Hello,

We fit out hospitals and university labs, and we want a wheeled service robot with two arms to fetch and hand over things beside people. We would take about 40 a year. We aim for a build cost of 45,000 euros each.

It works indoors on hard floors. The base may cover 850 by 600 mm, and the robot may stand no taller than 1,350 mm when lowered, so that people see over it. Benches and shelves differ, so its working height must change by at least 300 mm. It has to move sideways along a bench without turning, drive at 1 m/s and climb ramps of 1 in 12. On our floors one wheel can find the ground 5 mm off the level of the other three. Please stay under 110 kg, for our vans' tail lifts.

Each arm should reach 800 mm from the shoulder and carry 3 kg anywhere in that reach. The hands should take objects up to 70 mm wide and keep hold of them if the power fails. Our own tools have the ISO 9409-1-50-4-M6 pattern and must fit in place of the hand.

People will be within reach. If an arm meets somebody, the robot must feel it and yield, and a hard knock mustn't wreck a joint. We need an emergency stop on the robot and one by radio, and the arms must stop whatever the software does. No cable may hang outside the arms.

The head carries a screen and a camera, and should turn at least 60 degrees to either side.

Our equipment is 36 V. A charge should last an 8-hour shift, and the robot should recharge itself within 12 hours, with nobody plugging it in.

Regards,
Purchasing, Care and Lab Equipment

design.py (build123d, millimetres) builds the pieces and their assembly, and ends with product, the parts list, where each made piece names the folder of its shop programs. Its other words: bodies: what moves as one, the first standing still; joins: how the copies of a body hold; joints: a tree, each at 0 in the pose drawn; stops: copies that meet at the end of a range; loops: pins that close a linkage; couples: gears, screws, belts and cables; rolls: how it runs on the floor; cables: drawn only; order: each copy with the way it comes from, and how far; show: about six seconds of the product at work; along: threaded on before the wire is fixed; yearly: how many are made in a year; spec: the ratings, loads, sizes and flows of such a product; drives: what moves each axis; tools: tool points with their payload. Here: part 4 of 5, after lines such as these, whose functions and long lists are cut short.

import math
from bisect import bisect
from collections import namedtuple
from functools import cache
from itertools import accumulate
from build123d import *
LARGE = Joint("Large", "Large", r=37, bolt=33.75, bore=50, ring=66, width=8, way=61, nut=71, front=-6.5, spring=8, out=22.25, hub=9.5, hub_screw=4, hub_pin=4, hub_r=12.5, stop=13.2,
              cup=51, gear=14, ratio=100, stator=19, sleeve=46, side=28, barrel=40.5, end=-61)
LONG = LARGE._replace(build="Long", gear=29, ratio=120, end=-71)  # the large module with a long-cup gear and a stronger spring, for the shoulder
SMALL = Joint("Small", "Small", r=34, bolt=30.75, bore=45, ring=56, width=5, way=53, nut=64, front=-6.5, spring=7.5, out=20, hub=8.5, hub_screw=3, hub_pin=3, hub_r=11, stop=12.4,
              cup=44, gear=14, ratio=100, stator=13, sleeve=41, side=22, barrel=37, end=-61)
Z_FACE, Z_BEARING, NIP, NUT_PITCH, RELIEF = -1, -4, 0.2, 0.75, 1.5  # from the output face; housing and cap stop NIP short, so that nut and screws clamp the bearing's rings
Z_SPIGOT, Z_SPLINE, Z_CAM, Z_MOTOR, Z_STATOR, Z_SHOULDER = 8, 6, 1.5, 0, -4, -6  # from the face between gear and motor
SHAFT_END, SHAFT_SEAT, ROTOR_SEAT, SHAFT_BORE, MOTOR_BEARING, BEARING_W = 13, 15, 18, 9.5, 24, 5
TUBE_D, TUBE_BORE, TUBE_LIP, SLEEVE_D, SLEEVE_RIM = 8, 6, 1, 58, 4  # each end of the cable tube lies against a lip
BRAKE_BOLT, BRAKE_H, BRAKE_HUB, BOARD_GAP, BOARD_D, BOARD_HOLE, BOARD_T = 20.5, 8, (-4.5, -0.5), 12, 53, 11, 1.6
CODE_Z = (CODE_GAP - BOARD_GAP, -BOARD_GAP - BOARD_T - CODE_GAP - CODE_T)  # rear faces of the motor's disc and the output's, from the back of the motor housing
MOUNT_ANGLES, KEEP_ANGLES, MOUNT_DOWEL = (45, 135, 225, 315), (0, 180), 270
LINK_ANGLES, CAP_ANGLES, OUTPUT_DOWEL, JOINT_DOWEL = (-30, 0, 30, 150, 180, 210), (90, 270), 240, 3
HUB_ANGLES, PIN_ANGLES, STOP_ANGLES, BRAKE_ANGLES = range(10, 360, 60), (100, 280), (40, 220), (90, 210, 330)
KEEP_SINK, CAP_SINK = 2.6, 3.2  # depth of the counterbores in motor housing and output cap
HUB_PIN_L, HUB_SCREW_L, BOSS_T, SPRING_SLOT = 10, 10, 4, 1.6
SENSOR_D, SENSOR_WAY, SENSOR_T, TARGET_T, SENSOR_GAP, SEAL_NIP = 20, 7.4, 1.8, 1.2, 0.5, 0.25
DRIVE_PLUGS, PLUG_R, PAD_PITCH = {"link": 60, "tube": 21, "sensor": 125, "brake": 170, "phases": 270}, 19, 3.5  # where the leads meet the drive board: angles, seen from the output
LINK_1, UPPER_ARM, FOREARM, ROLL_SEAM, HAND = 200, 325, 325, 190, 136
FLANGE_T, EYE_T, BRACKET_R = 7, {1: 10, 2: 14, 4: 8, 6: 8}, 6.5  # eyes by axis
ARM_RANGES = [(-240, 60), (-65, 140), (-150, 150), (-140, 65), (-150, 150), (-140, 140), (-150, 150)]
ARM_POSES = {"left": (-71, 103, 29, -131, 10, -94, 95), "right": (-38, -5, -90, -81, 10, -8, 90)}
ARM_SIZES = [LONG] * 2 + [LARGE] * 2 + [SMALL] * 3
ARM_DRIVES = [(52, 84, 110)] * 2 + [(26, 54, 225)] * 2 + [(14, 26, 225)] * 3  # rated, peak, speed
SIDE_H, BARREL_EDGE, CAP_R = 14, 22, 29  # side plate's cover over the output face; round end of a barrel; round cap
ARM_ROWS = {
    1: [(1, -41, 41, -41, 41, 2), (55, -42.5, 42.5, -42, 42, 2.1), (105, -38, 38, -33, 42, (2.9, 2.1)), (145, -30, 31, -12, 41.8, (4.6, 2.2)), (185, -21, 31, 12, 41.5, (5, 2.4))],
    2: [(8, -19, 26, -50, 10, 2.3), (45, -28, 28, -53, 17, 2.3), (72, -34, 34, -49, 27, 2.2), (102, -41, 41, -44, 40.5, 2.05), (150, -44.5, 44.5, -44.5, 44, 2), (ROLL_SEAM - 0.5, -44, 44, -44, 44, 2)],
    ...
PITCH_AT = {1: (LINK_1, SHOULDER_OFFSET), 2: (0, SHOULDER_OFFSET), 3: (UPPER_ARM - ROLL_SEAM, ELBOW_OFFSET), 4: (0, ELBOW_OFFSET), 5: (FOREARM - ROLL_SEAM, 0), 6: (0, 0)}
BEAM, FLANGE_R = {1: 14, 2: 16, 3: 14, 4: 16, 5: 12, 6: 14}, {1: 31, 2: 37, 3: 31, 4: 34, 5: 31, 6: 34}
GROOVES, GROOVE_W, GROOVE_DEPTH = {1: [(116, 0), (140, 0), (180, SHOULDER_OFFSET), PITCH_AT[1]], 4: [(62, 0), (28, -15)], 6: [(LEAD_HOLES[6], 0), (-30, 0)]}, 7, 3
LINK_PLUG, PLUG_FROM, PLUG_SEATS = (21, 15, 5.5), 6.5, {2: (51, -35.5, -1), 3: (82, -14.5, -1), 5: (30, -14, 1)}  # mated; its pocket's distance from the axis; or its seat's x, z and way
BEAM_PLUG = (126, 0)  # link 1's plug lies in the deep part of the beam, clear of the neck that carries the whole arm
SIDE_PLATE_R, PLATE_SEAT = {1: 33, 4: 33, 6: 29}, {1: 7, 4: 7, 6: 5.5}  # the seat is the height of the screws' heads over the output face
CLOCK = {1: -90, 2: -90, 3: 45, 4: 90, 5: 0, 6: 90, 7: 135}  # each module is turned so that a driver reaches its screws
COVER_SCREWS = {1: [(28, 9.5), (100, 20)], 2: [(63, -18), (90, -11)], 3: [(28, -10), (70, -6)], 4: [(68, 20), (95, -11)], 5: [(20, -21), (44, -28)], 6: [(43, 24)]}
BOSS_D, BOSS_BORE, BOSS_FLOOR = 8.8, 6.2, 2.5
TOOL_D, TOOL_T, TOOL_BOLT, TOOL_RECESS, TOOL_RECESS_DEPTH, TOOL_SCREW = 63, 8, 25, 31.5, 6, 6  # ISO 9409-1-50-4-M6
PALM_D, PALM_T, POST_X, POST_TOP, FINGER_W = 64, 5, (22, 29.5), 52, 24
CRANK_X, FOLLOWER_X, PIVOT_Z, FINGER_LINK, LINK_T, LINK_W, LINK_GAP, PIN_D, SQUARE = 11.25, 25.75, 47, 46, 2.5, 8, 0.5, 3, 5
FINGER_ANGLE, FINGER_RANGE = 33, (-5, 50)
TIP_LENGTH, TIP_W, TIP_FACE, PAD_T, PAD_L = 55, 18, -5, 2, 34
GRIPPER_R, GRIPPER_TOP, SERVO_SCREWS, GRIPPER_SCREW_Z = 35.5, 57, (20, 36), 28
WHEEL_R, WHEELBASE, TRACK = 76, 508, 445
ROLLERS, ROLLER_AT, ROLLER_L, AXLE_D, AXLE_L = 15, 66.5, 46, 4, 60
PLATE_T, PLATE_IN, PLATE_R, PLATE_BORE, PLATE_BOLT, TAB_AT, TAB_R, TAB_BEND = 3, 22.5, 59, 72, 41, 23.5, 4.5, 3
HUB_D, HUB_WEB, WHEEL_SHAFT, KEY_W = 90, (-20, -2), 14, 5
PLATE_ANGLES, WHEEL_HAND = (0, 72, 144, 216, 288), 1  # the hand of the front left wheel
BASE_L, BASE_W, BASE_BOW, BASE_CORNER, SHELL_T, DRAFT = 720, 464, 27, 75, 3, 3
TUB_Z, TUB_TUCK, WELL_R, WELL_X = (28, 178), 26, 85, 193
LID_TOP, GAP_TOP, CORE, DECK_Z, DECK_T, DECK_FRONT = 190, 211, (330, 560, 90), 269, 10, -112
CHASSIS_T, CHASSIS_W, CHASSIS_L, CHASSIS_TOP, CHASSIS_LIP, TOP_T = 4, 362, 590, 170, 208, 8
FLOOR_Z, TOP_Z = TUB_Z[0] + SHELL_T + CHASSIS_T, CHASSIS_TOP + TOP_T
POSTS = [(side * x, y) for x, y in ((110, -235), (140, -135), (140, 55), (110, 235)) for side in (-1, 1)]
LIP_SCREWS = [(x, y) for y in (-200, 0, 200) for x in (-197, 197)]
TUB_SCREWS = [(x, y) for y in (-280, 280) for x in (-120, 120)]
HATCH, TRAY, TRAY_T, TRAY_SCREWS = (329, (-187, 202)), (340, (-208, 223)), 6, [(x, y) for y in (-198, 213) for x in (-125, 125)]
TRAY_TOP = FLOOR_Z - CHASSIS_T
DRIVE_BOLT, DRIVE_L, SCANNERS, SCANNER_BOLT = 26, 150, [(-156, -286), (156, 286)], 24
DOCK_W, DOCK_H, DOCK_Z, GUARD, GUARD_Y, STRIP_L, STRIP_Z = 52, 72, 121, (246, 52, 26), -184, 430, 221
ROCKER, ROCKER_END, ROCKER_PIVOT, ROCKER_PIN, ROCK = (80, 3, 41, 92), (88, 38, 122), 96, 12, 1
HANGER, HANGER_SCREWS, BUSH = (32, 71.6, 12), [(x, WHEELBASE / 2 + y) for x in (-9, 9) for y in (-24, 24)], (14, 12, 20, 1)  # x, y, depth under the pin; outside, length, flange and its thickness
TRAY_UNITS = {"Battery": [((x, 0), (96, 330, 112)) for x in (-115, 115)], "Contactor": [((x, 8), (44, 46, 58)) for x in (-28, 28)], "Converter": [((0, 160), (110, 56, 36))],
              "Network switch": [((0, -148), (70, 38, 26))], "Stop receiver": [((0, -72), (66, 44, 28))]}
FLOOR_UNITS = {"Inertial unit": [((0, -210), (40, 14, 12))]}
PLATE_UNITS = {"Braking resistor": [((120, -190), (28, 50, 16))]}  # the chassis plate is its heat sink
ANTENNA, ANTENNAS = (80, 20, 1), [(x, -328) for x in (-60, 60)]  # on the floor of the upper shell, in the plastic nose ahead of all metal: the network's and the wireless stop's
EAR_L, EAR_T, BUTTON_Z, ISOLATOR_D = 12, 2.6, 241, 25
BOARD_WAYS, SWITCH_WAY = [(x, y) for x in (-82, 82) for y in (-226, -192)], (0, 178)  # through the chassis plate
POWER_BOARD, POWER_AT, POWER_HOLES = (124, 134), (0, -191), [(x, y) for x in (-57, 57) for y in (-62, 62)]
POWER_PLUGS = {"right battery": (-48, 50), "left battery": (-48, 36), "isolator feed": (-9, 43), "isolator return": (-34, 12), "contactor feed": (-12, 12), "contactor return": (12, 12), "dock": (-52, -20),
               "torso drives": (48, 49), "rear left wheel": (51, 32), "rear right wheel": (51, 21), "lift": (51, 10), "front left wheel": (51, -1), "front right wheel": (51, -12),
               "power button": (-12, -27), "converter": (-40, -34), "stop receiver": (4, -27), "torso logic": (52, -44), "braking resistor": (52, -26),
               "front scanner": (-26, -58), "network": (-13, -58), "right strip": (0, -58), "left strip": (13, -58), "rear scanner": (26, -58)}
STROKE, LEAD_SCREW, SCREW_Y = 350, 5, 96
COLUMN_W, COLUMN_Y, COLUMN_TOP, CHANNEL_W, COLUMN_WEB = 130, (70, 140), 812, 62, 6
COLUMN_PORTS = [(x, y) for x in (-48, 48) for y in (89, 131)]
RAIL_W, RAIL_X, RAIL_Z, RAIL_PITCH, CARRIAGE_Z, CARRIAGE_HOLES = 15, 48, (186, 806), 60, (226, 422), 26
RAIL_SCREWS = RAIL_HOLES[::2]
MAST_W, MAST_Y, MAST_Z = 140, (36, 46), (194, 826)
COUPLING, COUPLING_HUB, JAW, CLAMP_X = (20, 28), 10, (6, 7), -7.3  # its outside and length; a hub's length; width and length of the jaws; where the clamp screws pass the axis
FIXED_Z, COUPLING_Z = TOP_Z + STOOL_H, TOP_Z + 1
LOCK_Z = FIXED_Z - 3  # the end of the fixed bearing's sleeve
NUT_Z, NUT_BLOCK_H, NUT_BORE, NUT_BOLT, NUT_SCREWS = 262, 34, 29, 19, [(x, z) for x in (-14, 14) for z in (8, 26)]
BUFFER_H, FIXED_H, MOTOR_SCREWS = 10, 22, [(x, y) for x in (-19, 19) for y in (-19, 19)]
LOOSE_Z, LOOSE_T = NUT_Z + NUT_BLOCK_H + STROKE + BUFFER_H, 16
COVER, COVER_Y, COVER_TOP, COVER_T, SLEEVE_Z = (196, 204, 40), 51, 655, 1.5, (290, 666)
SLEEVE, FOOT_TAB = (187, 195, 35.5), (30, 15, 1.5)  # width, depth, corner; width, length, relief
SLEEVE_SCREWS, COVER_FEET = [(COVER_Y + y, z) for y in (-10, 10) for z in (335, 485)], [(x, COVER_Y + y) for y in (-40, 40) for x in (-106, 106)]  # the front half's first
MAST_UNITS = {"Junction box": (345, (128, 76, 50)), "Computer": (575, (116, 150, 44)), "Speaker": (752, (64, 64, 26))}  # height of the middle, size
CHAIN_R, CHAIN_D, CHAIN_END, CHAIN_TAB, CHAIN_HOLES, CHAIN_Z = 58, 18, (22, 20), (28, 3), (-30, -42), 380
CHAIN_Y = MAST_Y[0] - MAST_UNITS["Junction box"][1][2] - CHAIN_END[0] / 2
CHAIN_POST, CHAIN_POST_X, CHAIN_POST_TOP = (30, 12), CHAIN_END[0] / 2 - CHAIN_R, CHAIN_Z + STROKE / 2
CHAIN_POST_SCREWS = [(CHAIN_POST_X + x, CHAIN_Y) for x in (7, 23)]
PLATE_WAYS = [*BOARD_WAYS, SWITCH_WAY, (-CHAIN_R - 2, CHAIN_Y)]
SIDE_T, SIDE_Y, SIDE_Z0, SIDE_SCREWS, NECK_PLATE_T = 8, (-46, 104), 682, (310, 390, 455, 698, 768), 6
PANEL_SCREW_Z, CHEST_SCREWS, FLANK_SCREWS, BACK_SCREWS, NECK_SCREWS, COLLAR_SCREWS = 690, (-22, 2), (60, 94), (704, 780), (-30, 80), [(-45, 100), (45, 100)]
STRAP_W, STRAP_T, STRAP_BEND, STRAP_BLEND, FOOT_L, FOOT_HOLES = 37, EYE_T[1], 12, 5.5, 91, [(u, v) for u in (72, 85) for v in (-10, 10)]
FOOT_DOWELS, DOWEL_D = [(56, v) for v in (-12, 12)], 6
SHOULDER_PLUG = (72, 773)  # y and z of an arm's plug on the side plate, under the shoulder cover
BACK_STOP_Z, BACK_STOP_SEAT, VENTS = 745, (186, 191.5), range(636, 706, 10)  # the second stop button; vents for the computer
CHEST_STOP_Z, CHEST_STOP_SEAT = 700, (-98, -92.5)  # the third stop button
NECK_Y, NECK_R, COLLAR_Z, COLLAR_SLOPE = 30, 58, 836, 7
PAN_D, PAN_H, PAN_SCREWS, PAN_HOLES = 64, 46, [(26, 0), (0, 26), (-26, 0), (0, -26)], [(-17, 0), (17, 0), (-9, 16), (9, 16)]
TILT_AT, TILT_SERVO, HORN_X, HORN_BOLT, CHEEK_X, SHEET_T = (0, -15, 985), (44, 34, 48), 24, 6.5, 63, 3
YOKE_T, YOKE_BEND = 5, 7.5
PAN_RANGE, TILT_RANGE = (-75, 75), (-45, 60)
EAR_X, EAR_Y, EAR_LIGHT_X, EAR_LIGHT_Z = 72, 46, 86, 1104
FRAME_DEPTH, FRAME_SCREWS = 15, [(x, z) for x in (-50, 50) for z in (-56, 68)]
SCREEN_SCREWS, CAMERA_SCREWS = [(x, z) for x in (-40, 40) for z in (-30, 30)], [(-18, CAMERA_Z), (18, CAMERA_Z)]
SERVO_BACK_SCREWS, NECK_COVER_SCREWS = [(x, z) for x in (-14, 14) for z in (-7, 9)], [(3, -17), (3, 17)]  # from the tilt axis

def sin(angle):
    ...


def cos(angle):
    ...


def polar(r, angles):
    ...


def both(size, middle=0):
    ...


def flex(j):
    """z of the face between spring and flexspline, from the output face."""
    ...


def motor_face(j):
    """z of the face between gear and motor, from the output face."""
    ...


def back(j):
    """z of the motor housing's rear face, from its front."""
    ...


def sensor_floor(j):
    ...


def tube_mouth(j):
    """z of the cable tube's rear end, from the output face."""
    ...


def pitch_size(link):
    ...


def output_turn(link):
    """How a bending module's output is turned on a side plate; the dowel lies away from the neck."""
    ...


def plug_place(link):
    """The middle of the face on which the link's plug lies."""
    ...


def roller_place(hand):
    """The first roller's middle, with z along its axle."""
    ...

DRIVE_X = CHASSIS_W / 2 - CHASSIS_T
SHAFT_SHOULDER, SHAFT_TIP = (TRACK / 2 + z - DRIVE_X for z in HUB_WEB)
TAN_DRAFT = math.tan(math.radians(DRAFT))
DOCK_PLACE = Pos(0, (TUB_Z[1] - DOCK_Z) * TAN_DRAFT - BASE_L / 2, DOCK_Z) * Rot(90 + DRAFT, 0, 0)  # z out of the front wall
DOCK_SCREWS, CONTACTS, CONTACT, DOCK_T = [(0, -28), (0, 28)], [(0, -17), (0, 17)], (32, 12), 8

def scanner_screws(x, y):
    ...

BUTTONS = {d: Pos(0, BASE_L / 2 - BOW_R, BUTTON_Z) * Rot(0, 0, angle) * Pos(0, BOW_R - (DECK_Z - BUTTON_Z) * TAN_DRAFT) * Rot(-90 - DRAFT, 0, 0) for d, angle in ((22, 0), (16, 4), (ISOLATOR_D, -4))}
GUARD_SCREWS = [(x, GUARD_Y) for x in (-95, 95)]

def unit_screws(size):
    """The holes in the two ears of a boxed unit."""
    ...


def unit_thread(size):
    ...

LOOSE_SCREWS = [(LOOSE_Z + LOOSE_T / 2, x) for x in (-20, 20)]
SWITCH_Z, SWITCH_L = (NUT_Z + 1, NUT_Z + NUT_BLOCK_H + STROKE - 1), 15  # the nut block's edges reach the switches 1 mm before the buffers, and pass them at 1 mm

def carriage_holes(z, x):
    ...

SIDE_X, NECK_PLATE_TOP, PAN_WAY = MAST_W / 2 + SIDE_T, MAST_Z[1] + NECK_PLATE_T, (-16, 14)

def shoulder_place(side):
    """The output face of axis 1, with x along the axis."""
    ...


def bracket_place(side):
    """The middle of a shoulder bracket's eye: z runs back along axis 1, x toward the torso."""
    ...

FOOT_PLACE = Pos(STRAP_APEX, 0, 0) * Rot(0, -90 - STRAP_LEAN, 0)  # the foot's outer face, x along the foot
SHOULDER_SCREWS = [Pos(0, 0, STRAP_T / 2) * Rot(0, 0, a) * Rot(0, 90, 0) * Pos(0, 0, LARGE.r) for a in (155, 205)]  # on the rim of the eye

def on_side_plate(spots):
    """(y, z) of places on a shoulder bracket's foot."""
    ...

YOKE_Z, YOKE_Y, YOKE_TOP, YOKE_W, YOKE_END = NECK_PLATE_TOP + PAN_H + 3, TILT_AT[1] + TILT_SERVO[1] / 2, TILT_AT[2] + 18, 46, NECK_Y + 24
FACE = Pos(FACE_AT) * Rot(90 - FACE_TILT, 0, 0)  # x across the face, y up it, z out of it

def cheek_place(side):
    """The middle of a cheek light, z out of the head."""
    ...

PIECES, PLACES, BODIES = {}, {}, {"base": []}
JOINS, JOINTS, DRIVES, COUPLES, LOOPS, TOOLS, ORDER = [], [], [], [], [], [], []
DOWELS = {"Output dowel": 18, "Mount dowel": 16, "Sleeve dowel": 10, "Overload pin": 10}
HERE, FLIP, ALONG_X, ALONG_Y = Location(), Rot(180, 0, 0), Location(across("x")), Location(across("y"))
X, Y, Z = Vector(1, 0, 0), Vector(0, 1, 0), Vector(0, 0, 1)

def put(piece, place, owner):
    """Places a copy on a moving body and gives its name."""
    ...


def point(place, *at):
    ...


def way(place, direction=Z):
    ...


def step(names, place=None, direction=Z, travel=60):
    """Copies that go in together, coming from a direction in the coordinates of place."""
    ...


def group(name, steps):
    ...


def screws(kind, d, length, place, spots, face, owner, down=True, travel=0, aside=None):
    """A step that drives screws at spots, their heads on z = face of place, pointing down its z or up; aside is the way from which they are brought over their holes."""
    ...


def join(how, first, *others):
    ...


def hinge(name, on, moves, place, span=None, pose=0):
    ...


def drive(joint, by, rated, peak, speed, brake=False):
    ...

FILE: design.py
def module(name, j, case, output, fixed, turning, rating):
    """A series elastic joint: its housing stands at case on the body fixed, its output at output on the body turning."""
    rotor, b, size, motor = f"{name} rotor", back(j), j.name, case * Pos(0, 0, motor_face(j))
    on_case = lambda piece, z=0: put(piece, case * Pos(0, 0, z), fixed)
    on_motor = lambda piece, z=0: put(piece, motor * Pos(0, 0, z), fixed)
    on_rotor = lambda piece, z=0: put(piece, motor * Pos(0, 0, z), rotor)
    on_output = lambda piece, z=0: put(piece, output * Pos(0, 0, z), turning)
    housing, plate, stator, shaft = on_motor(f"{size} motor housing"), on_motor("Bearing plate"), on_motor(f"{size} stator", b + 7), on_rotor(f"{size} rotor shaft")
    rear, front = ([on_motor("Motor bearing outer ring", z), on_rotor("Motor bearing inner ring", z)] for z in (b + 1.5, Z_MOTOR - BEARING_W))
    magnets, cam, disc, motor_ring = on_rotor(f"{size} rotor", b + 9.5), on_rotor(f"{j.build} wave generator", Z_CAM), on_rotor("Brake disc", b), on_rotor("Motor encoder ring", b + CODE_Z[0])
    flexspline, cap, pipe, spring = on_output(f"{j.build} flexspline"), on_output(f"{size} output cap"), on_output(f"{j.build} cable tube"), on_output(f"{j.build} spring disc")
    sensor, target, output_ring = on_output("Twist sensor", sensor_floor(j) - SENSOR_T), on_output("Twist target", j.front), on_output("Output encoder ring", tube_mouth(j))
    motor_hub, output_hub = on_rotor("Motor code hub", b), on_output("Output code hub", tube_mouth(j))
    nut, seal = on_case(f"{size} bearing nut"), on_case(f"{size} lip seal", Z_BEARING + 0.2)
    rollers = [on_case(f"{size} roller bearing outer ring", Z_BEARING - j.width), on_output(f"{size} roller bearing inner ring", Z_BEARING - j.width)]
    pins = [put(f"{size} hub pin", output * Pos(x, y, flex(j) - BOSS_T + 0.2), turning) for x, y in polar(j.hub, PIN_ANGLES)]
    stops = [put("Overload pin", output * Pos(x, y, -0.3 - DOWELS["Overload pin"]), turning) for x, y in polar(j.stop, STOP_ANGLES)]
    mount_dowel = put("Mount dowel", motor * Pos(*polar(j.bolt, [MOUNT_DOWEL])[0], Z_SPLINE - 0.3 - DOWELS["Mount dowel"]), fixed)
    output_dowel = put("Output dowel", output * Pos(*polar(j.out, [OUTPUT_DOWEL])[0], j.front - 4.5), turning)
    join("press", spring, pins[0])
    join("press", flexspline, *pins)
    join("press", shaft, rear[1], front[1])
    join("press", housing, mount_dowel)
    join("press", cap, output_dowel, *stops)
    join("press", nut, seal)
    join("glue", housing, stator, rear[0])
    join("glue", plate, front[0])
    join("glue", shaft, magnets, cam)
    join("glue", cap, pipe, sensor)
    join("glue", spring, target)
    join("glue", motor_hub, motor_ring)
    join("glue", output_hub, output_ring)
    shaft_set = group(f"{name} shaft", [step(shaft), step(magnets, case), step(rear, case, -Z), step(front, case)])
    spring_set = group(f"{name} spring", [step(flexspline), step(on_output("Spring bearing", flex(j) - 3.5), case), step(spring, case), step(pins, case, Z, 14),
                                          screws("ISO4762" if j is LONG else "ISO7380", j.hub_screw, HUB_SCREW_L, output, polar(j.hub, HUB_ANGLES), flex(j) - BOSS_T, turning, False, 30), step(target, case)])
    cap_set = group(f"{name} cap", [step(cap), step([output_dowel, *stops], case), step(pipe, case, -Z, 30), step(sensor, case, -Z, 110)])
    motor_code = group(f"{name} motor code", [step(motor_hub), step(motor_ring, case, -Z, 10)])
    output_code = group(f"{name} output code", [step(output_hub), step(output_ring, case, Z, 10)])
    steps = [step(housing), step(mount_dowel, case), step(on_motor("Wave washer", b + 1), case), step(stator, case), step(shaft_set, case), step(plate, case), step(on_motor(f"{j.build} circular spline"), case),
             step(cam, case), step(on_case(f"{j.build} joint housing"), case), screws("ISO4762", 2.5, 14, motor, polar(j.bolt, KEEP_ANGLES), Z_SHOULDER + KEEP_SINK, fixed, False),
             step(spring_set, case), step(rollers, case), step(nut, case), step(seal, case), step(cap_set, case, Z, 110),
             screws("ISO4762", 3, 10, output, polar(j.out, CAP_ANGLES), -CAP_SINK, turning), step([on_motor("Brake", b), disc], case, -Z), step(motor_code, case, -Z),
             step(put("Drive board", motor * Pos(0, 0, b - BOARD_GAP) * Rot(0, 180, 0), fixed), case, -Z),
             screws("ISO4762", 2.5, 20, motor, polar(BRAKE_BOLT, BRAKE_ANGLES), b - BOARD_GAP - BOARD_T, fixed, False), step(output_code, case, -Z)]
    hinge(rotor, fixed, rotor, case)  # the spring, which twists by three degrees at most, moves with the output
    COUPLES.append({"follows": rotor, "drive": name, "ratio": j.ratio if name.endswith("2") else -j.ratio, "between": [cam, flexspline], "unit": True})
    drive(name, [stator, magnets], *rating, brake=True)
    return group(f"{name} module", steps)


def gripper(name, at, hand):
    """Two parallelogram fingers, each on its own drive, whose worm keeps the grip without power; at is the tool flange's face."""
    steps = [step(put("Palm", at, hand))]
    outer = FINGER_W / 2 + LINK_GAP
    for k, side in ((1, at), (2, at * Rot(0, 0, 180))):
        crank, link, tip = (f"{name} {n} {k}" for n in ("crank", "follower", "fingertip"))
        pivots = [side * Pos(x, 0, PIVOT_Z) * Rot(90, 0, 0) for x in (CRANK_X, FOLLOWER_X)]  # x across the grip, y along the finger
        swung = [p * Rot(0, 0, 90 - FINGER_ANGLE) for p in pivots]
        ends = [p * Pos(FINGER_LINK * sin(FINGER_ANGLE), FINGER_LINK * cos(FINGER_ANGLE)) for p in pivots]
        servo = [put("Finger drive", side, hand), put("Finger shaft", swung[0], crank)]
        cranks, links = ([put(piece, p * Pos(0, 0, z), owner) for z in (outer, -outer - LINK_T)] for piece, p, owner in (("Finger crank", swung[0], crank), ("Finger link", swung[1], link)))
        pins = [put("Finger pin", p * Pos(0, 0, -outer - LINK_T), owner) for p, owner in ((ends[0], crank), (ends[1], link), (pivots[1], link))]
        finger, pad = put("Fingertip", ends[0], tip), put("Finger pad", ends[0] * Pos(TIP_FACE, TIP_LENGTH - PAD_L / 2) * Rot(0, -90, 0) * Rot(0, 0, 90), tip)
        join("glue", finger, pad)
        for pin, plates in zip(pins, (cranks, links, links)):
            join("press", pin, *plates)
        finger_set = group(tip, [step(finger), step(pad, ends[0], -X, 20), step(pins[:2], ends[0], Z, 35)])
        steps += [step(servo, side, Y, 50), screws("ISO7380", 3, 12, side * ALONG_X, [(0, z) for z in SERVO_SCREWS], POST_X[1], hand), step(pins[2], pivots[1], Z, 35), step(finger_set, side),
                  step([cranks[0], links[0]], pivots[0], Z, 25), step([cranks[1], links[1]], pivots[0], -Z, 25),
                  *(step(put("Crank screw", end * Pos(0, 0, outer + LINK_T), crank), end, Z, 10) for end in (swung[0], swung[0] * FLIP))]
        hinge(f"{name} finger {k}", hand, crank, pivots[0] * FLIP, FINGER_RANGE, FINGER_ANGLE)
        hinge(link, hand, link, pivots[1] * FLIP)
        hinge(tip, crank, tip, ends[0])
        LOOPS.append({"between": [link, tip], "at": point(ends[1]), "axis": way(ends[1])})
        drive(f"{name} finger {k}", servo, 2.5, 4, 90, brake=True)
    steps = [step(group(f"{name} gripper", steps), at, Z, 30), *(screws("ISO7380", TOOL_SCREW, 12, at, polar(TOOL_BOLT, pair), PALM_T, hand, aside=Y * 40 * side) for pair, side in ((MOUNT_ANGLES[:2], 1), (MOUNT_ANGLES[2:], -1)))]
    for side in (at, at * Rot(0, 0, 180)):
        steps += [step(put("Gripper cover", side, hand), side, Y, 45),
                  screws("ISO7380", 3, 8, side * ALONG_Y, [(GRIPPER_SCREW_Z, x * FOLLOWER_X) for x in (-1, 1)], FINGER_W / 2 + BOSS_FLOOR, hand, travel=35)]
    return steps


def link_places(name):
    places = [shoulder_place(1 if name == "left" else -1)]
    for k, angle in enumerate(ARM_POSES[name], 1):
        if k % 2:
            places.append(places[-1] * Pos({1: 0, 7: HAND}.get(k, ROLL_SEAM), 0, 0) * Rot(angle, 0, 0))
        else:
            places.append(places[-1] * Pos(*PITCH_AT[k - 1]) * Rot(0, 0, angle) * Pos(0, -PITCH_AT[k][1], 0))
    return places


MODULES = {}  # name of the joint: size, place of the housing, place of the output, and the bodies that carry them


def arm(name, side):
    """Seven modules, six brackets with their covers, and a gripper; built on the bench from the shoulder outward."""
    at, owner = link_places(name), ["torso"] + [f"{name} link {k}" for k in range(1, 8)]
    units, cases, outputs = {}, {}, {}
    for k, j in enumerate(ARM_SIZES, 1):
        joint, (fixed, turning) = f"{name} arm {k}", (k, k - 1) if k == 2 else (k - 1, k)
        if k % 2:
            cases[k] = (bracket_place(side) * Pos(0, 0, motor_face(j) + Z_SHOULDER) * FLIP if k == 1 else at[k - 1] * Pos(HAND if k == 7 else ROLL_SEAM, 0, 0) * ALONG_X) * Rot(0, 0, CLOCK[k])
            outputs[k] = at[k] * ALONG_X * Rot(0, 0, 90 * (k == 3))
        else:
            cases[k], outputs[k] = (at[n] * Pos(*PITCH_AT[n], j.side) * Rot(0, 0, a) for n, a in ((fixed, CLOCK[k]), (turning, output_turn(turning))))
        MODULES[joint] = (j, cases[k], outputs[k], owner[fixed], owner[turning])
        hinge(joint, owner[k - 1], owner[k], outputs[k], ARM_RANGES[k - 1], ARM_POSES[name][k - 1])
        units[k] = module(joint, *MODULES[joint], ARM_DRIVES[k - 1])

    def onto_output(k):
        j, *_, turning = MODULES[f"{name} arm {k}"]
        return screws("ISO4762", 3, 20, outputs[k], polar(j.out, LINK_ANGLES), FLANGE_T if k % 2 else PLATE_SEAT[1 if k == 2 else k], turning, aside=Y * -70 if k == 1 else None)

    def into_eye(k, link):
        j = ARM_SIZES[k - 1]
        return [step(units[k], cases[k], Z, 60), screws("ISO4762", 3, {1: 30, 2: 35}.get(k, 25), cases[k], polar(j.bolt, MOUNT_ANGLES), motor_face(j) + Z_SHOULDER - EYE_T[k], owner[link], False)]

    def on_sleeve(k):
        j = ARM_SIZES[k - 1]
        motor, foot = cases[k] * Pos(0, 0, motor_face(j)), Z_SHOULDER - j.sleeve
        join("press", brackets[k - 1], dowel := put("Sleeve dowel", motor * Pos(*polar(j.bolt, [MOUNT_DOWEL])[0], foot + SLEEVE_RIM - DOWELS["Sleeve dowel"]), owner[k - 1]))
        return [step(dowel, motor), step(put(f"{j.name} motor sleeve", motor, owner[k - 1]), motor), step(units[k], motor, Z, 60),
                screws("ISO4762", 3, 70 if j is LARGE else 65, motor, polar(j.bolt, MOUNT_ANGLES), foot - FLANGE_T, owner[k - 1], False)]

    def plug(k):
        """The leads of the link's two modules are plugged together, and the plug is stuck down with foam tape."""
        join("glue", brackets[k], copy := put("Link plug", place := at[k] * plug_place(k), owner[k]))
        return step(copy, place, Z, 15)

    def cover(k, half, sign):
        """Link 1's rear half comes in over the upper arm."""
        copy = put(f"Link {k} {half} cover", at[k], owner[k])
        return {"put": [copy], "path": [way(at[k], Y * 20), way(at[k], Y * 40 + Z * 50)]} if (k, half) == (1, "rear") else step(copy, at[k], Y * sign, 70)

    def covers(k):
        return [s for half, sign in (("front", -1), ("rear", 1)) for s in (cover(k, half, sign),
                screws("ISO7380", 3, 8, at[k] * ALONG_Y, [(z, x) for x, z in COVER_SCREWS[k]], sign * (BEAM[k] + BOSS_FLOOR), owner[k], sign > 0, 45))]

    def cap(k):
        copy = put("Joint cap", at[k] * Pos(*PITCH_AT[k], pitch_size(k).side + SIDE_H), owner[k])
        join("snap", copy, *(f"Link {k} {half} cover-{len(PLACES[f'Link {k} {half} cover'])}" for half in ("front", "rear")))
        return step(copy, at[k], Z, 20)

    brackets = {k: put(f"Link {k} bracket", at[k], owner[k]) for k in ARM_ROWS}
    upper = group(f"{name} upper arm", [step(brackets[2]), *on_sleeve(3), *into_eye(2, 2), plug(2), *covers(2)])
    forearm, wrist = (group(f"{name} {n}", [step(brackets[k]), *on_sleeve(k + 1), *covers(k)]) for n, k in (("forearm", 4), ("wrist", 6)))
    flange, dowel = put("Tool flange", outputs[7], owner[7]), put("Tool dowel", outputs[7] * Pos(0, TOOL_BOLT, TOOL_T - 6), owner[7])
    join("press", flange, dowel)
    TOOLS.append({"on": flange, "at": point(outputs[7], 0, 0, TOOL_T + PIVOT_Z + FINGER_LINK + TIP_LENGTH / 2), "payload_kg": 3})
    return group(f"{name} arm", [
        step(put("Shoulder bracket", bracket_place(side), "torso")), *into_eye(1, 0), step(brackets[1], at[1], X, 30), onto_output(1), step(upper, at[2], -Z, 120), onto_output(2), plug(1), *covers(1), cap(1),
        step(brackets[3], at[3], X, 30), onto_output(3), *into_eye(4, 3), plug(3), *covers(3), step(forearm, at[4], Z, 100), onto_output(4), plug(4), cap(4),
        step(brackets[5], at[5], X, 30), onto_output(5), *into_eye(6, 5), plug(5), *covers(5), step(wrist, at[6], Z, 90), onto_output(6), plug(6), cap(6),
        step(flange, at[7], X, 30), screws("ISO4762", 3, 16, outputs[7], polar(SMALL.out, LINK_ANGLES), 3, owner[7]), step(dowel, at[7], X, 20),
        *gripper(name, outputs[7] * Pos(0, 0, TOOL_T), owner[7])])


def wheel(name, at, hand):
    """at is the wheel's middle, z outward. Each roller turns on its own axle."""
    steps = [step(put("Wheel hub", at, name))]
    for side, place in ((1, at), (-1, at * FLIP)):
        steps += [step(put(f"{'Left' if hand > 0 else 'Right'} wheel plate", place, name), place), screws("ISO7380", 4, 10, place, polar(PLATE_BOLT, PLATE_ANGLES), PLATE_IN + PLATE_T, name)]
    for k in range(ROLLERS):
        radial, roller = at * Rot(0, 0, 360 * k / ROLLERS), f"{name} roller {k + 1}"
        place, seat = radial * roller_place(hand), TAB_AT + PLATE_T
        steps += [step(put("Roller", place, roller), radial, X, 30), step(put("Axle nut", place * Pos(0, 0, -seat) * FLIP, name), radial, X, 20), step(put("Roller axle", place * Pos(0, 0, seat), name), place, Z, 70)]
        hinge(roller, name, roller, place)
    return group(name, steps)


def boxes(units, z):
    """Steps that screw boxed units down on a floor at z."""
    steps = []
    for piece, spots in units.items():
        for (x, y), size in spots:
            at, d = Pos(x, y, z), unit_thread(size)
            steps += [step(put(piece, at, "base"), HERE, Z, 150), screws("ISO7380", d, 2 * d, at, unit_screws(size), EAR_T, "base")]
    return steps


def belly():
    """The tray is fitted out on the bench and goes up into the finished robot."""
    tray = group("belly tray", [step(put("Belly tray", HERE, "base")), *boxes(TRAY_UNITS, TRAY_TOP)])
    return [step(tray, HERE, -Z, 125), screws("ISO10642", 4, 10, HERE, TRAY_SCREWS, TRAY_TOP - TRAY_T, "base", False)]


def chassis():
    """Lower shell, chassis and wheel drives; gives the steps, and those that fit the wheels at the end."""
    shell, dock = put("Lower shell", HERE, "base"), put("Dock block", DOCK_PLACE, "base")
    contacts = [put("Dock contact", DOCK_PLACE * Pos(x, y, DOCK_T - 1.5), "base") for x, y in CONTACTS]
    join("glue", dock, *contacts)
    skirt = group("skirt", [step(shell), step(dock, DOCK_PLACE, Z, 20), screws("TAPPING", 2.9, 9, DOCK_PLACE, DOCK_SCREWS, -SHELL_T, "base", False), step(contacts, DOCK_PLACE, Z, 20)])
    rear, pivot = Pos(0, WHEELBASE / 2, 0), Pos(0, WHEELBASE / 2, ROCKER_PIVOT)
    channel, ends = put("Rear axle", rear, "rear axle"), [put("Axle plate", rear * Rot(0, 0, turned_by) * Pos(DRIVE_X, 0, 0) * ALONG_X, "rear axle") for turned_by in (0, 180)]
    join("weld", channel, *ends)
    rocker = group("rear axle", [step(channel), step(ends[0], HERE, X), step(ends[1], HERE, -X)])
    steps, wheels = [step(put("Chassis", HERE, "base")), step(rocker, HERE, Y, 100), step(skirt, HERE, -Z, 170), screws("ISO7380", 4, 8, HERE, TUB_SCREWS, TUB_Z[0], "base", False)], []
    for end, y, carrier in zip(("front", "rear"), both(WHEELBASE), ("base", "rear axle")):
        for flank, side in (("left", 1), ("right", -1)):
            name, axle = f"{end} {flank} wheel", Pos(0, y, WHEEL_R) * Rot(0, 90 * side, 0)
            face, middle = axle * Pos(0, 0, DRIVE_X), axle * Pos(0, 0, TRACK / 2)
            motor = [put("Wheel drive", face, carrier), put("Wheel shaft", face, name)]
            steps += [{"put": motor, "path": [[-side * (SHAFT_TIP + 3), 0, 0], [0, 0, 150]]}, screws("ISO4762", 5, 12, face, polar(DRIVE_BOLT, MOUNT_ANGLES), CHASSIS_T, carrier)]
            wheels += [step(wheel(name, middle, WHEEL_HAND * side * (1 if y < 0 else -1)), middle, Z, 80), step(put("Hub washer", middle * Pos(0, 0, HUB_WEB[1]), name), middle),
                       screws("ISO4762", 5, 16, middle, [(0, 0)], HUB_WEB[1] + 3, name)]
            hinge(name, carrier, name, Pos(side * TRACK / 2, y, WHEEL_R) * ALONG_X)
            drive(name, motor, 8, 20, 900, brake=True)
    hanger, fronts = put("Axle hanger", pivot, "base"), [pivot * Rot(side * 90, 0, 0) for side in (1, -1)]
    join("press", hanger, *(bushes := [put("Axle bush", at * Pos(0, 0, HANGER[1] / 2), "base") for at in fronts]))
    steps += [step(group("axle hanger", [step(hanger), *(step(bush, at, Z, 20) for bush, at in zip(bushes, fronts))]), HERE, Z, 80),
              step(put("Axle pivot", fronts[0] * Pos(0, 0, ROCKER[0] / 2), "rear axle"), fronts[0], Z, 100), step(put("Pivot nut", fronts[1] * Pos(0, 0, ROCKER[0] / 2), "rear axle"), fronts[1], Z, 20)]
    hinge("rear axle", "base", "rear axle", pivot * ALONG_Y, (-ROCK, ROCK))
    JOINTS[-1]["holds_by"] = "load"
    return steps + boxes(FLOOR_UNITS, FLOOR_Z), wheels

def lift():
    """Column, rails, ball screw and mast, built on the chassis plate. The screw is fitted out on the bench, each bearing pressed on with its other end on the anvil, then lock nut and coupling hub;
    its half of the coupling plugs into the motor's as it comes down on the stool. The ball nut is run up while the four long screws go in."""
    axis = Pos(0, SCREW_Y, 0)
    motor = [put("Lift motor", axis * Pos(0, 0, CHASSIS_TOP), "base"), put("Lift motor hub", axis * Pos(0, 0, CHASSIS_TOP), "lift screw")]
    fixed = [put("Fixed bearing", axis * Pos(0, 0, FIXED_Z), "base"), put("Fixed bearing sleeve", axis * Pos(0, 0, LOCK_Z), "lift screw")]
    spindle = [put("Ball screw", axis, "lift screw"), put("Ball nut", axis * Pos(0, 0, NUT_Z), "torso")]
    loose = [put(f"Screw bearing {ring} ring", axis * Pos(0, 0, LOOSE_Z + 8), owner) for ring, owner in (("outer", "base"), ("inner", "lift screw"))]
    buffers, top = [put("Buffer", axis * Pos(0, 0, z), "base") for z in (FIXED_Z + FIXED_H, LOOSE_Z - BUFFER_H)], put("Bearing block", axis * Pos(0, 0, LOOSE_Z), "base")
    join("press", spindle[0], fixed[1], loose[1])
    join("clamp", coupling := put("Coupling", axis * Pos(0, 0, COUPLING_Z), "lift screw"), motor[1])
    join("clamp", hub := put("Coupling hub", axis * Pos(0, 0, COUPLING_Z + COUPLING[1]) * FLIP, "lift screw"), spindle[0])
    join("glue", fixed[0], buffers[0])
    join("glue", top, buffers[1], loose[0])
    nut_block, nut_screws = put("Nut block", axis * Pos(0, 0, NUT_Z), "torso"), screws("ISO4762", 5, 20, axis, polar(NUT_BOLT, MOUNT_ANGLES), NUT_Z - 10, "torso", False)
    top_set = group("top bearing", [step(top), step(loose, HERE, Z, 20), step(buffers[1], HERE, -Z, 20)])
    nut = group("ball screw", [step(spindle), step(nut_block, HERE, Z, 440), nut_screws, step(top_set, HERE, Z, 40), step(buffers[0], HERE, -Z, 70), step(fixed, HERE, -Z),
                               step(put("Screw lock nut", axis * Pos(0, 0, LOCK_Z) * FLIP, "lift screw"), HERE, -Z, 30), step(hub, HERE, -Z, 20)])
    run_up = {"aside": dict.fromkeys([spindle[1], nut_block, *nut_screws["put"]], [0, 0, 250])}
    plate, bushes = put("Chassis plate", HERE, "base"), [put("Chassis bush", Pos(x, y, CHASSIS_TOP), "base") for x, y in PLATE_WAYS]
    join("press", plate, *bushes)  # edge bushes clip in with a lip that isn't drawn
    steps = [step(plate), step(bushes, HERE, Z, 20), step(put("Column", HERE, "base"), HERE), screws("ISO4762", 8, 25, HERE, COLUMN_PORTS, CHASSIS_TOP, "base", False),
             step(motor, HERE, -Z), step(coupling, HERE, Z, 660), step(put("Motor stool", axis * Pos(0, 0, TOP_Z), "base"), HERE, Z, 660),
             step(nut, HERE, Z, 680), screws("ISO4762", 4, 80, axis, MOTOR_SCREWS, FIXED_Z + FIXED_H, "base") | run_up,
             screws("ISO7380", 5, 16, ALONG_Y, LOOSE_SCREWS, COLUMN_Y[1], "base"),
             step([put("End switch", Pos(0, COLUMN_Y[1] - SWITCH_L, z) * ALONG_Y, "base") for z in SWITCH_Z], HERE, Y, 25)]
    for side in (-1, 1):
        at = Pos(side * RAIL_X, COLUMN_Y[0], 0)
        guide = [put("Rail", at, "base"), *(put("Carriage", at * Pos(0, 0, z), "torso") for z in CARRIAGE_Z)]
        steps += [step(guide[0], HERE, -Y), screws("ISO4762", 4, 16, at * ALONG_Y, [(z, 0) for z in RAIL_SCREWS], -9.7, "base", False), step(guide[1:], HERE, Z, 630)]
    steps += [step(put("Carriage plate", HERE, "torso"), HERE, -Y),
              screws("ISO4762", 4, 14, ALONG_Y, [p for z in CARRIAGE_Z for side in (-1, 1) for p in carriage_holes(z, side * RAIL_X)], MAST_Y[0], "torso", False),
              screws("ISO4762", 5, 20, ALONG_Y, [(NUT_Z + z, x) for x, z in NUT_SCREWS], MAST_Y[0], "torso", False)]
    for piece, (z, size) in MAST_UNITS.items():
        steps += [step(put(piece, at := Pos(0, MAST_Y[0], z) * Rot(90, 0, 0), "torso"), at), screws("ISO7380", unit_thread(size), 8, at, unit_screws(size), EAR_T, "torso")]
    steps += [step(put("Chain post", HERE, "base"), HERE), screws("ISO4762", 5, 20, HERE, CHAIN_POST_SCREWS, CHASSIS_TOP, "base", False)]
    for at, owner in ((Pos(CHAIN_POST_X, CHAIN_Y, CHAIN_POST_TOP) * Rot(0, 0, -90) * Rot(90, 0, 0), "base"), (Pos(CHAIN_R, CHAIN_Y + CHAIN_END[0] / 2, CHAIN_Z) * Rot(90, 0, 0), "torso")):
        steps += [step(put("Chain end", at, owner), at), screws("ISO7380", 4, 8, at, [(0, y) for y in CHAIN_HOLES], CHAIN_TAB[1], owner)]
    at = Pos(*POWER_AT, TOP_Z)
    steps += [step([put("Board standoff", at * Pos(x, y), "base") for x, y in POWER_HOLES], HERE), step(put("Power board", at * Pos(0, 0, 8), "base"), HERE), screws("ISO7380", 3, 6, at, POWER_HOLES, 8 + BOARD_T, "base")]
    steps += boxes(PLATE_UNITS, TOP_Z)
    JOINTS.append({"name": "lift", "type": "slide", "on": "base", "moves": "torso", "at": [RAIL_X, COLUMN_Y[0] - 8, CARRIAGE_Z[0]], "axis": [0, 0, 1], "range": [0, STROKE]})
    hinge("lift screw", "base", "lift screw", axis * Pos(0, 0, TOP_Z))
    COUPLES.append({"follows": "lift screw", "drive": "lift", "ratio": -360 / LEAD_SCREW, "between": spindle, "unit": True})
    drive("lift", motor, 1300, 3000, 50, brake=True)
    return [step(group("column", steps), HERE, Z, 140), screws("ISO4762", 4, 12, HERE, LIP_SCREWS, TOP_Z, "base"), screws("ISO4762", 5, 20, HERE, HANGER_SCREWS, TOP_Z, "base")]


def decks():
    """Lid, upper shell with scanners, lights, antennas and buttons, and the two decks."""
    shell, top = put("Upper shell", HERE, "base"), DECK_Z + DECK_T
    steps = [step(shell)]
    for x, y in SCANNERS:
        steps += [step(put("Laser scanner", Pos(x, y, GAP_TOP + SHELL_T), "base"), HERE, Z, 90), screws("ISO7380", 3, 8, HERE, scanner_screws(x, y), GAP_TOP, "base", False)]
    for side in (-1, 1):
        at = Pos(side * (BASE_W / 2 - (DECK_Z - STRIP_Z) * TAN_DRAFT), 0, STRIP_Z) * Rot(0, side * (90 + DRAFT), 0)
        join("glue", shell, strip := put("Light strip", at, "base"))
        steps.append(step(strip, at, Z, 20))
    join("glue", shell, *(antennas := [put("Antenna", Pos(x, y, GAP_TOP + SHELL_T), "base") for x, y in ANTENNAS]))
    steps.append(step(antennas, HERE))
    for piece, at in zip(("Stop", "Power"), BUTTONS.values()):
        steps += [step(put(f"{piece} button", at, "base"), at, Z, 45), step(put(f"{piece} button nut", at * Pos(0, 0, -SHELL_T - 5.1), "base"), at, -Z, 40)]
    at = BUTTONS[ISOLATOR_D]
    upper = group("upper tier", steps + [step(put("Battery isolator", at, "base"), at, -Z, 40), step(put("Isolator nut", at * Pos(0, 0, 0.1), "base"), at, Z, 30)])
    front = group("front top", [step(put("Front top", HERE, "base")), step(put("Deck guard", HERE, "base"), HERE), screws("TAPPING", 2.9, 19, HERE, GUARD_SCREWS, DECK_Z, "base", False)])
    return [step([put("Lower standoff", Pos(x, y, TOP_Z), "base") for x, y in POSTS], HERE), step(put("Scanner lid", HERE, "base"), HERE, Z, 680), step(upper, HERE, Z, 680),
            step([put("Upper standoff", Pos(x, y, GAP_TOP + SHELL_T), "base") for x, y in POSTS], HERE, Z, 80), step(put("Deck", HERE, "base"), HERE, Z, 600), step(front, HERE),
            screws("ISO10642", 6, 20, HERE, POSTS, top, "base")]


def column_covers():
    """Sleeve and cover, each in two halves that come off by themselves when the lift is up."""
    def halves(piece, owner):
        return [{"put": [put(piece, at, owner)], "path": [way(at, Y * -100), way(at, X * 230)]} for at in (HERE, Pos(0, 2 * COVER_Y) * Rot(0, 0, 180))]

    return [*(step([put("Sleeve standoff", Pos(side * SIDE_X, y, z) * Rot(0, 90 * side, 0), "torso") for y, z in SLEEVE_SCREWS], HERE, X * side, 20) for side in (-1, 1)),
            *halves("Lift sleeve", "torso"), *(screws("ISO7380", 3, 8, ALONG_X, SLEEVE_SCREWS, side * SLEEVE[0] / 2, "torso", side > 0) for side in (-1, 1)),
            *halves("Column cover", "base"), screws("ISO7380", 4, 8, HERE, COVER_FEET, DECK_Z + DECK_T + COVER_T, "base")]


def head_set():
    """Frame, screen, camera and shell, built on the bench."""
    frame, shell, behind = put("Head frame", FACE, "head"), put("Head shell", HERE, "head"), -FRAME_DEPTH - SHEET_T
    steps, mask = [step(frame)], [step(shell)]
    for piece, spots in (("Face screen", SCREEN_SCREWS), ("Depth camera", CAMERA_SCREWS)):
        steps += [step(put(piece, FACE, "head"), FACE), screws("ISO7380", 3, 8, FACE, spots, behind, "head", False)]
    for flank, side in (("Left", 1), ("Right", -1)):
        cheek_at, ear_at = FACE * Pos(side * (CHEEK_X + SHEET_T), -24, -30) * Rot(0, side * 90, 0), Pos(side * EAR_LIGHT_X, EAR_Y, EAR_LIGHT_Z) * ALONG_Y
        cheek_light, ear_light, ear, cheek = put("Head light", cheek_at, "head"), put("Head light", ear_at, "head"), put(f"{flank} ear lens", HERE, "head"), put(f"{flank} cheek lens", HERE, "head")
        join("glue", frame, cheek_light)
        join("glue", shell, ear_light, ear, cheek)
        steps.append(step(cheek_light, cheek_at, Z, 20))
        mask += [step(ear_light, HERE, Y, 40), step(ear, HERE, Y, 140), step(cheek, cheek_place(side), Z, 30)]
    bezel, window = put("Bezel", FACE, "head"), put("Face window", FACE * Pos(0, 4), "head")
    join("glue", shell, bezel, window)
    hood = group("hood", mask + [step(bezel, FACE, Z, 20), step(window, FACE, Z, 20)])
    return group("head", steps + [step(hood, FACE, Z, 220), screws("TAPPING", 2.9, 13, FACE, FRAME_SCREWS, behind, "head", False)])


def torso():
    """Side plates, covers, arms, neck and head. The leads from the junction box to the shoulders' plugs are laid before the sleeve goes on."""
    steps, seat, plugs = [], SIDE_X + BOSS_FLOOR, {}
    for side in (1, -1):
        at = Pos(side * (SIDE_X - SIDE_T / 2), 0, 0)
        join("press", plate := put("Side plate", at, "torso"), *(dowels := [put("Shoulder dowel", Pos(side * MAST_W / 2, y, z) * Rot(0, 90 * side, 0), "torso") for y, z in on_side_plate(FOOT_DOWELS)]))
        steps += [step(plate, HERE, X * side), screws("ISO4762", 5, 18, ALONG_X, [(sum(MAST_Y) / 2, z) for z in SIDE_SCREWS], side * SIDE_X, "torso", side > 0), step(dowels, HERE, X * side, 20)]
        plugs[side] = put("Link plug", Pos(side * SIDE_X, *SHOULDER_PLUG) * Rot(0, 90 * side, 0), "torso")
        join("glue", plate, plugs[side])
    steps += column_covers()
    pan_at, tilt_at = Pos(0, NECK_Y, NECK_PLATE_TOP), Pos(TILT_AT)
    pan, tilt = [put("Pan drive", pan_at, "torso"), put("Pan flange", pan_at, "neck")], [put("Tilt servo", tilt_at, "neck"), put("Tilt horns", tilt_at, "head")]
    plate, yoke = put("Neck plate", HERE, "torso"), put("Neck yoke", HERE, "neck")
    bushes = [put("Plate bush", Pos(0, NECK_Y - 4, MAST_Z[1]), "torso"), put("Yoke bush", Pos(0, NECK_Y, YOKE_Z), "neck")]
    join("press", plate, bushes[0])  # clipped in, as in the chassis plate
    join("press", yoke, bushes[1])
    neck = group("neck plate", [step(plate), step(bushes[0], HERE), step(pan, HERE), screws("ISO4762", 4, 12, pan_at, PAN_SCREWS, -NECK_PLATE_T, "torso", False),
                                step(yoke, HERE), step(bushes[1], HERE, Z, 20), screws("ISO4762", 3, 10, pan_at, PAN_HOLES, PAN_H + 3 + YOKE_T, "neck")])
    at = Pos(0, CHEST_STOP_SEAT[0], CHEST_STOP_Z) * Rot(90, 0, 0)
    chest_set = group("chest", [step(put("Chest panel", HERE, "torso")), step(put("Stop button", at, "torso"), at, Z, 45),
                                step(put("Stop button nut", at * Pos(0, 0, CHEST_STOP_SEAT[0] - CHEST_STOP_SEAT[1] - 5), "torso"), at, -Z, 40)])
    steps += [step(neck, HERE), screws("ISO7380", 4, 12, HERE, [(side * (SIDE_X - SIDE_T / 2), y) for side in (-1, 1) for y in NECK_SCREWS], NECK_PLATE_TOP, "torso"),
              step(chest_set, HERE, -Y, 160)]
    for flank, side in (("left", 1), ("right", -1)):
        at = bracket_place(side)
        steps += [screws("ISO7380", 3, 8, ALONG_X, [(y, PANEL_SCREW_Z) for y in CHEST_SCREWS], side * seat, "torso", side > 0, 60), step(put(f"{flank.title()} flank cover", HERE, "torso"), HERE, X * side, 200),
                  screws("ISO7380", 3, 8, ALONG_X, [(y, PANEL_SCREW_Z) for y in FLANK_SCREWS], side * seat, "torso", side > 0, 60),
                  step(arm(flank, side), HERE, X * side, 250), screws("ISO4762", 6, 18, at * FOOT_PLACE, FOOT_HOLES, STRAP_T, "torso", travel=110), step(plugs[side], HERE, X * side),
                  step(put(f"{flank.title()} shoulder cover", HERE, "torso"), shoulder_place(side), Y * side, 70), *(screws("ISO7380", 3, 8, at * place, [(0, 0)], BOSS_FLOOR, "torso", travel=30) for place in SHOULDER_SCREWS)]
    at = Pos(0, BACK_STOP_SEAT[1], BACK_STOP_Z) * ALONG_Y
    back_set = group("back", [step(put("Back panel", HERE, "torso")), step(put("Stop button", at, "torso"), at, Z, 45),
                              step(put("Stop button nut", Pos(0, BACK_STOP_SEAT[0] - 5, BACK_STOP_Z) * ALONG_Y, "torso"), at, -Z, 40)])
    steps += [step(back_set, HERE, Y, 100),
              screws("ISO7380", 3, 8, ALONG_Y, [(z, side * (SIDE_X - SIDE_T / 2)) for z in BACK_SCREWS for side in (-1, 1)], SIDE_Y[1] + BOSS_FLOOR, "torso", travel=90),
              step(put("Collar", HERE, "torso"), HERE, Z, 200), screws("ISO7380", 3, 8, HERE, COLLAR_SCREWS, NECK_PLATE_TOP + BOSS_FLOOR, "torso", travel=60),
              step(tilt, HERE, -Y), screws("ISO4762", 3, 10, tilt_at * ALONG_Y, [(z, x) for x, z in SERVO_BACK_SCREWS], TILT_SERVO[1] / 2 + YOKE_T, "neck")]
    for flank, side in (("Left", 1), ("Right", -1)):
        steps += [step(put(f"{flank} neck cover", HERE, "neck"), HERE, X * side, 70), screws("ISO7380", 3, 8, tilt_at * ALONG_X, NECK_COVER_SCREWS, side * (TILT_SERVO[0] / 2 + BOSS_FLOOR), "neck", side > 0, 50),
                  step(put("Tilt spacer", tilt_at * ALONG_X * Pos(0, 0, HORN_X if side > 0 else -CHEEK_X), "head"), HERE, X * side)]
    steps += [step(head_set(), FACE, Z, 260), *(screws("ISO4762", 3, 45, tilt_at * ALONG_X, polar(HORN_BOLT, BRAKE_ANGLES), side * (CHEEK_X + SHEET_T), "head", side > 0) for side in (-1, 1))]
    hinge("head pan", "torso", "neck", pan_at * Pos(0, 0, PAN_H), PAN_RANGE)
    hinge("head tilt", "neck", "head", tilt_at * ALONG_X, TILT_RANGE)
    drive("head pan", pan, 4, 8, 170)
    drive("head tilt", tilt, 4, 8, 120)
    return steps


CHASSIS_STEPS, WHEEL_STEPS = chassis()
MAIN_STEPS = CHASSIS_STEPS + lift() + decks() + torso() + WHEEL_STEPS + belly()
WHEELS = [joint["name"] for joint in JOINTS if joint["name"].endswith("wheel")]
PARENTS = {joint["moves"]: joint["on"] for joint in JOINTS}


def depth(owner):
    """How many joints lie between the base and a body."""
    return depth(PARENTS[owner]) + 1 if owner in PARENTS else 0

# ================================================================ cables
# 36 V battery rail: two 20 Ah packs with their own protection meet on the power board, each behind a 30 A fuse, and pass the battery isolator. The dock's contacts (5 A)
#   join the packs ahead of the isolator, through two diodes in series and a 7.5 A fuse. Every XT plug is wired as it is marked, minus at its chamfer.
# 36 V drive rail: from the battery rail through two contactors in series. From 45 V a chopper on the power board switches the braking resistor across it (13 A), so that it
#   stays under the drives' 60 V with the packs full or cut off. Fused outputs: four wheel motors with their brakes (drivers built in, 4 A, 10 A peak);
#   lift motor with brake and both end sensors (3 A, 7 A peak); torso (30 A, 4 mm2), through the drag chain to the junction box. From there: each arm
#   (15 A, 1.5 mm2), and pan drive and tilt servo (1.5 A).
# Stop: the buttons in base, chest and back (the last two in series at the junction box) and the wireless stop act on both channels of the safety relay in the stop receiver. It opens both cores of the stop pair at once.
#   The pair runs beside the bus, in the base's bus cable to wheels and lift, and through the junction box, fused at 1 A, along both arms. On each drive board one core feeds the
#   gates' supply and the other enables it: with either open, and no software, the motor is dead in 15 ms and its brake is cut off in 30 ms.
#   Wheels and lift run down into the packs; after 0.5 s the relay drops both contactors, whose mirror contacts it watches, and their spring brakes close too.
#   The wheel brakes alone stop the robot from 1.2 m/s in 0.3 m and hold it on a slope of 15 degrees. The fingers' worms keep their grip.
# Start and reset: a contact of each channel fills the drive rail through 3.3 ohm on the power board; 0.3 s later the contactors close, on about 3 V, and those contacts open.
#   The stop pair closes last.
# Bus: CAN FD: simplified. The computer is its master, with one line for each arm, one for the head and one for the base,
#   all through the junction box. The base's line runs down the drag chain to the stop receiver, the lift and from wheel to wheel. Every line has 120 ohm at both ends:
#   at the computer's port, and in the last drive (in an arm, the bridge on the board of axis 7 is closed). Each drive board has its own crystal.
# Radio: the stop receiver and the network's wireless unit each have a coaxial lead to an antenna in the plastic nose.
# Ethernet: each scanner to the network switch, and the switch up the drag chain to the computer. USB: switch to inertial unit, computer to speaker and head.
# Arms: two loose cores and a twisted quad (bus and stop pair) run from drive board to drive board through the joints' tubes, and on to the two finger drives. They are soldered into
#   the boards on the bench and meet in one keyed plug at the shoulder and one in each link. Each board drives its own motor (phase leads of 0.5 mm2, soldered: axes 1 and 2 in star, 4.2 A,
#   6.7 A peak; the others in delta, 4.3 A, 9 A peak) and brake (brake lead, 24 V by pulse width), and reads both code discs and the twist sensor (sensor lead).
#   An arm's 540 W carry any two axes at peak torque and full speed; the controller shares them out.
# 12 V rail: the converter (12.5 A, current-limited, switched by the power button) feeds scanners, light strips, network switch and stop receiver behind a 3 A fuse,
#   and through the drag chain and the junction box the computer (5.5 A). The head cable feeds screen, camera and the four lights.
# A bead of silicone holds each soldered core beside its pad, and the six-core sensor lead in the output cap, so that neither takes the joint's twist.
# These beads, cable ties, and the service loops with which the belly tray comes down, aren't drawn
CABLES, RED, GREEN, BLUE, SHEATH = [], "red plastic", "green plastic", "blue plastic", "black rubber"


def cable(d, *runs, finish=SHEATH, radius=None):
    """A cable along corners, bent at each to a little over three diameters. A run is a body, a place and corners in that place."""
    corners, through = [(owner, (place * Pos(*p)).position) for owner, place, *spots in runs for p in spots], []
    ways = [(b[1] - a[1]).normalized() for a, b in zip(corners, corners[1:])]
    for (owner, at), before, after in zip(corners, ways[:1] + ways, ways + ways[-1:]):
        reach = (radius or 3.2 * d) * math.tan(math.radians(before.get_angle(after) / 2))
        for spot, heading in ((at - before * reach, before), (at + after * reach, after)):
            if not through or math.dist(spot, through[-1][1]) > d / 8:
                through.append([owner, [round(v, 2) for v in spot], [round(v, 4) for v in heading]])
    CABLES.append({"d": d, "finish": finish, "through": through})


def twin_lead(d, *runs, finish=RED):
    """Feed and return side by side, in the room of one cable of diameter d."""
    cable(d, *runs)
    through, pair = CABLES.pop()["through"], {finish: [], SHEATH: []}
    before = Vector(through[0][2])
    beside = Plane((0, 0, 0), z_dir=before).x_dir * d / 4
    for owner, spot, heading in through:
        if (bend_axis := before.cross(after := Vector(heading))).length > 0.001:
            beside = beside.rotate(Axis((0, 0, 0), bend_axis), before.get_angle(after))
        before = after
        for lead, side in zip(pair.values(), (1, -1)):
            lead.append([owner, [round(v, 2) for v in Vector(spot) + beside * side], heading])
    CABLES.extend({"d": d / 2, "finish": colour, "through": lead} for colour, lead in pair.items())


BOARD_TOP = -BOARD_GAP - BOARD_T  # from the back of the motor housing


def behind(joint, plug):
    """The body and the place of a module's rear, with x toward one of the board's plugs."""
    j, case, _, fixed, _ = joint
    return fixed, case * Pos(0, 0, motor_face(j) + back(j)) * Rot(0, 0, DRIVE_PLUGS[plug])


def module_leads(joint):
    """Phases, brake and twist sensor to the board."""
    j, _, output, _, turning = joint
    cable(3, (*behind(joint, "phases"), (BRAKE_BOLT, 0, BOARD_TOP), (BRAKE_BOLT, 0, 7)), finish=RED)
    twin_lead(2, (*behind(joint, "brake"), (PLUG_R, 0, -BOARD_GAP), (PLUG_R, 0, -BRAKE_H)))
    cable(0.7, (turning, output, (SENSOR_WAY, 0, sensor_floor(j)), (SENSOR_WAY, 0, 4), (2.4, 0, 4), (2.4, 0, -10)),
          (*behind(joint, "sensor"), (2.4, 0, -10), (2.4, 0, -20.5), (PLUG_R, 0, -20.5), (PLUG_R, 0, BOARD_TOP)), finish=GREEN)


# The cores of an arm lie side by side: diameter, colour and place. In each link they run from the joint before to the plug, and from the plug to the joint after
CORES = ((2, RED, -1.9), (1.8, BLUE, 0), (2, SHEATH, 1.9))
BEAM_PLUG_ENDS = both(LINK_PLUG[0], BEAM_PLUG[0])
LINK_WAYS = {1: ([(2, 0, 0), (60, 0, 0), (63, 0, 23), (108, 0, 36.6), (BEAM_PLUG_ENDS[0], 0, 36.6)], [(BEAM_PLUG_ENDS[1], 0, 36.2), *((*p, 36.2) for p in GROOVES[1][1:]), (*PITCH_AT[1], 24)]),
             2: ([(29, 0, -38.3), (40.5, 0, -38.3)], [(61.5, 0, -38.3), (71, 0, -38.3), (81, 0, -25), (81, 0, 0)]),
             3: ([(2, 0, 0), (58, 0, 0), (58, 0, -17.3), (71.5, 0, -17.3)], [(92.5, 0, -17.3), (105, -4, -17.3)]),
             4: ([(0, -20, 24), (0, -20, 36.2), (6.5, -20, 36.2)], [(27.5, -15.2, 36.6), (62, 0, 36.6), (87, 0, 26), (87, 0, 0)]),
             5: ([(-4, 0, 0), (6, 0, 0), (13, 0, -11), (19.5, 0, -11)], [(40.5, 0, -11), (50, 0, -11), (64, 0, -15), (64, 0, -47.5), (90, 5, -52)]),
             6: ([(0, 0, 18), (0, 0, 30), (6.5, 0, 30)], [(27.5, 0, 30), (44, 0, 30), (44, 0, 0)])}
PLUG_X, PLUG_Y, PLUG_ENDS = SIDE_X + LINK_PLUG[2] / 2, SHOULDER_PLUG[0], both(LINK_PLUG[0], SHOULDER_PLUG[1])
SHOULDER_WAY = ([(42, 20, 383), (42, 20, 400), (84, 20, 450), (84, 20, 660), (98, 24, 700), (PLUG_X + 3, PLUG_Y, 740), (PLUG_X, PLUG_Y, 754), (PLUG_X, PLUG_Y, PLUG_ENDS[0])],
                [(PLUG_X, PLUG_Y, PLUG_ENDS[1]), (PLUG_X, PLUG_Y, 796), (104, PLUG_Y - 4, 798)])


def arm_cables(name, side):
    at, joints = link_places(name), {k: MODULES[f"{name} arm {k}"] for k in range(1, 8)}
    hand, palm = f"{name} link 7", joints[7][2] * Pos(0, 0, TOOL_T)
    for d, finish, w in CORES:
        style = {"finish": finish, "radius": 3.2 * CORES[0][0]}

        def from_pad(k, plug, *corners):
            return (*behind(joints[k], plug), (PLUG_R, math.copysign(PAD_PITCH, w) * bool(w), BOARD_TOP), *((r, w, z) for r, z in corners))

        def through_tube(k):
            return from_pad(k, "tube", (PLUG_R, -19.6), (0, -23.6), (0, -10))

        def to_link(k):
            return from_pad(k, "link", (PLUG_R, -20.2), *([(5.5, -20.2), (5.5, -29)] if k % 2 else [(PLUG_R + 13, -20.2), (PLUG_R + 13, -10)] if k < 6 else []))

        def link(k, half):
            return (f"{name} link {k}", at[k], *((x, y + w, z) for x, y, z in LINK_WAYS[k][half]))

        def backward(run):
            return (*run[:2], *run[:1:-1])

        feed, lead = (("torso", HERE, *((side * x, y + w, z) for x, y, z in half)) for half in SHOULDER_WAY)
        cable(d, feed, **style)
        cable(d, lead, backward(from_pad(1, "link", (PLUG_R, -26))), **style)
        for k in ARM_ROWS:
            cable(d, (to_link if k == 2 else through_tube)(k), link(k, 0), **style)
            cable(d, link(k, 1), backward((through_tube if k == 1 else to_link)(k + 1)), **style)
        cable(d, through_tube(7), (hand, palm, (0, w, 2), (4, w, 14)), **style)
    cable(1.5, (hand, palm, (10, 6, 14), (10, 6, 8), (-10, 6, 8), (-10, 6, 14)), finish=RED)
    for joint in joints.values():
        module_leads(joint)


def from_board(plug, d, height, *corners, onward=(), finish=SHEATH, kind=cable):
    """A cable that rises from its plug on the power board to the height of its lane."""
    x, y = (a + b for a, b in zip(POWER_AT, POWER_PLUGS[plug]))
    kind(d, ("base", HERE, (x, y, TOP_Z + 8 + BOARD_T), (x, y, height), *corners), *onward, finish=finish)


def down(way, seat, top, lane):
    """Two corners, at one of five seats in a way through the chassis plate."""
    x, y = (a + b for a, b in zip(BOARD_WAYS[way], polar(6.5, [72 * seat])[0]))
    return (x, y, top), (x, y, lane)


def in_base(d, *corners, onward=(), finish=SHEATH):
    cable(d, ("base", HERE, *corners), *onward, finish=finish)


JUNCTION_Z = both(MAST_UNITS["Junction box"][1][1], MAST_UNITS["Junction box"][0])
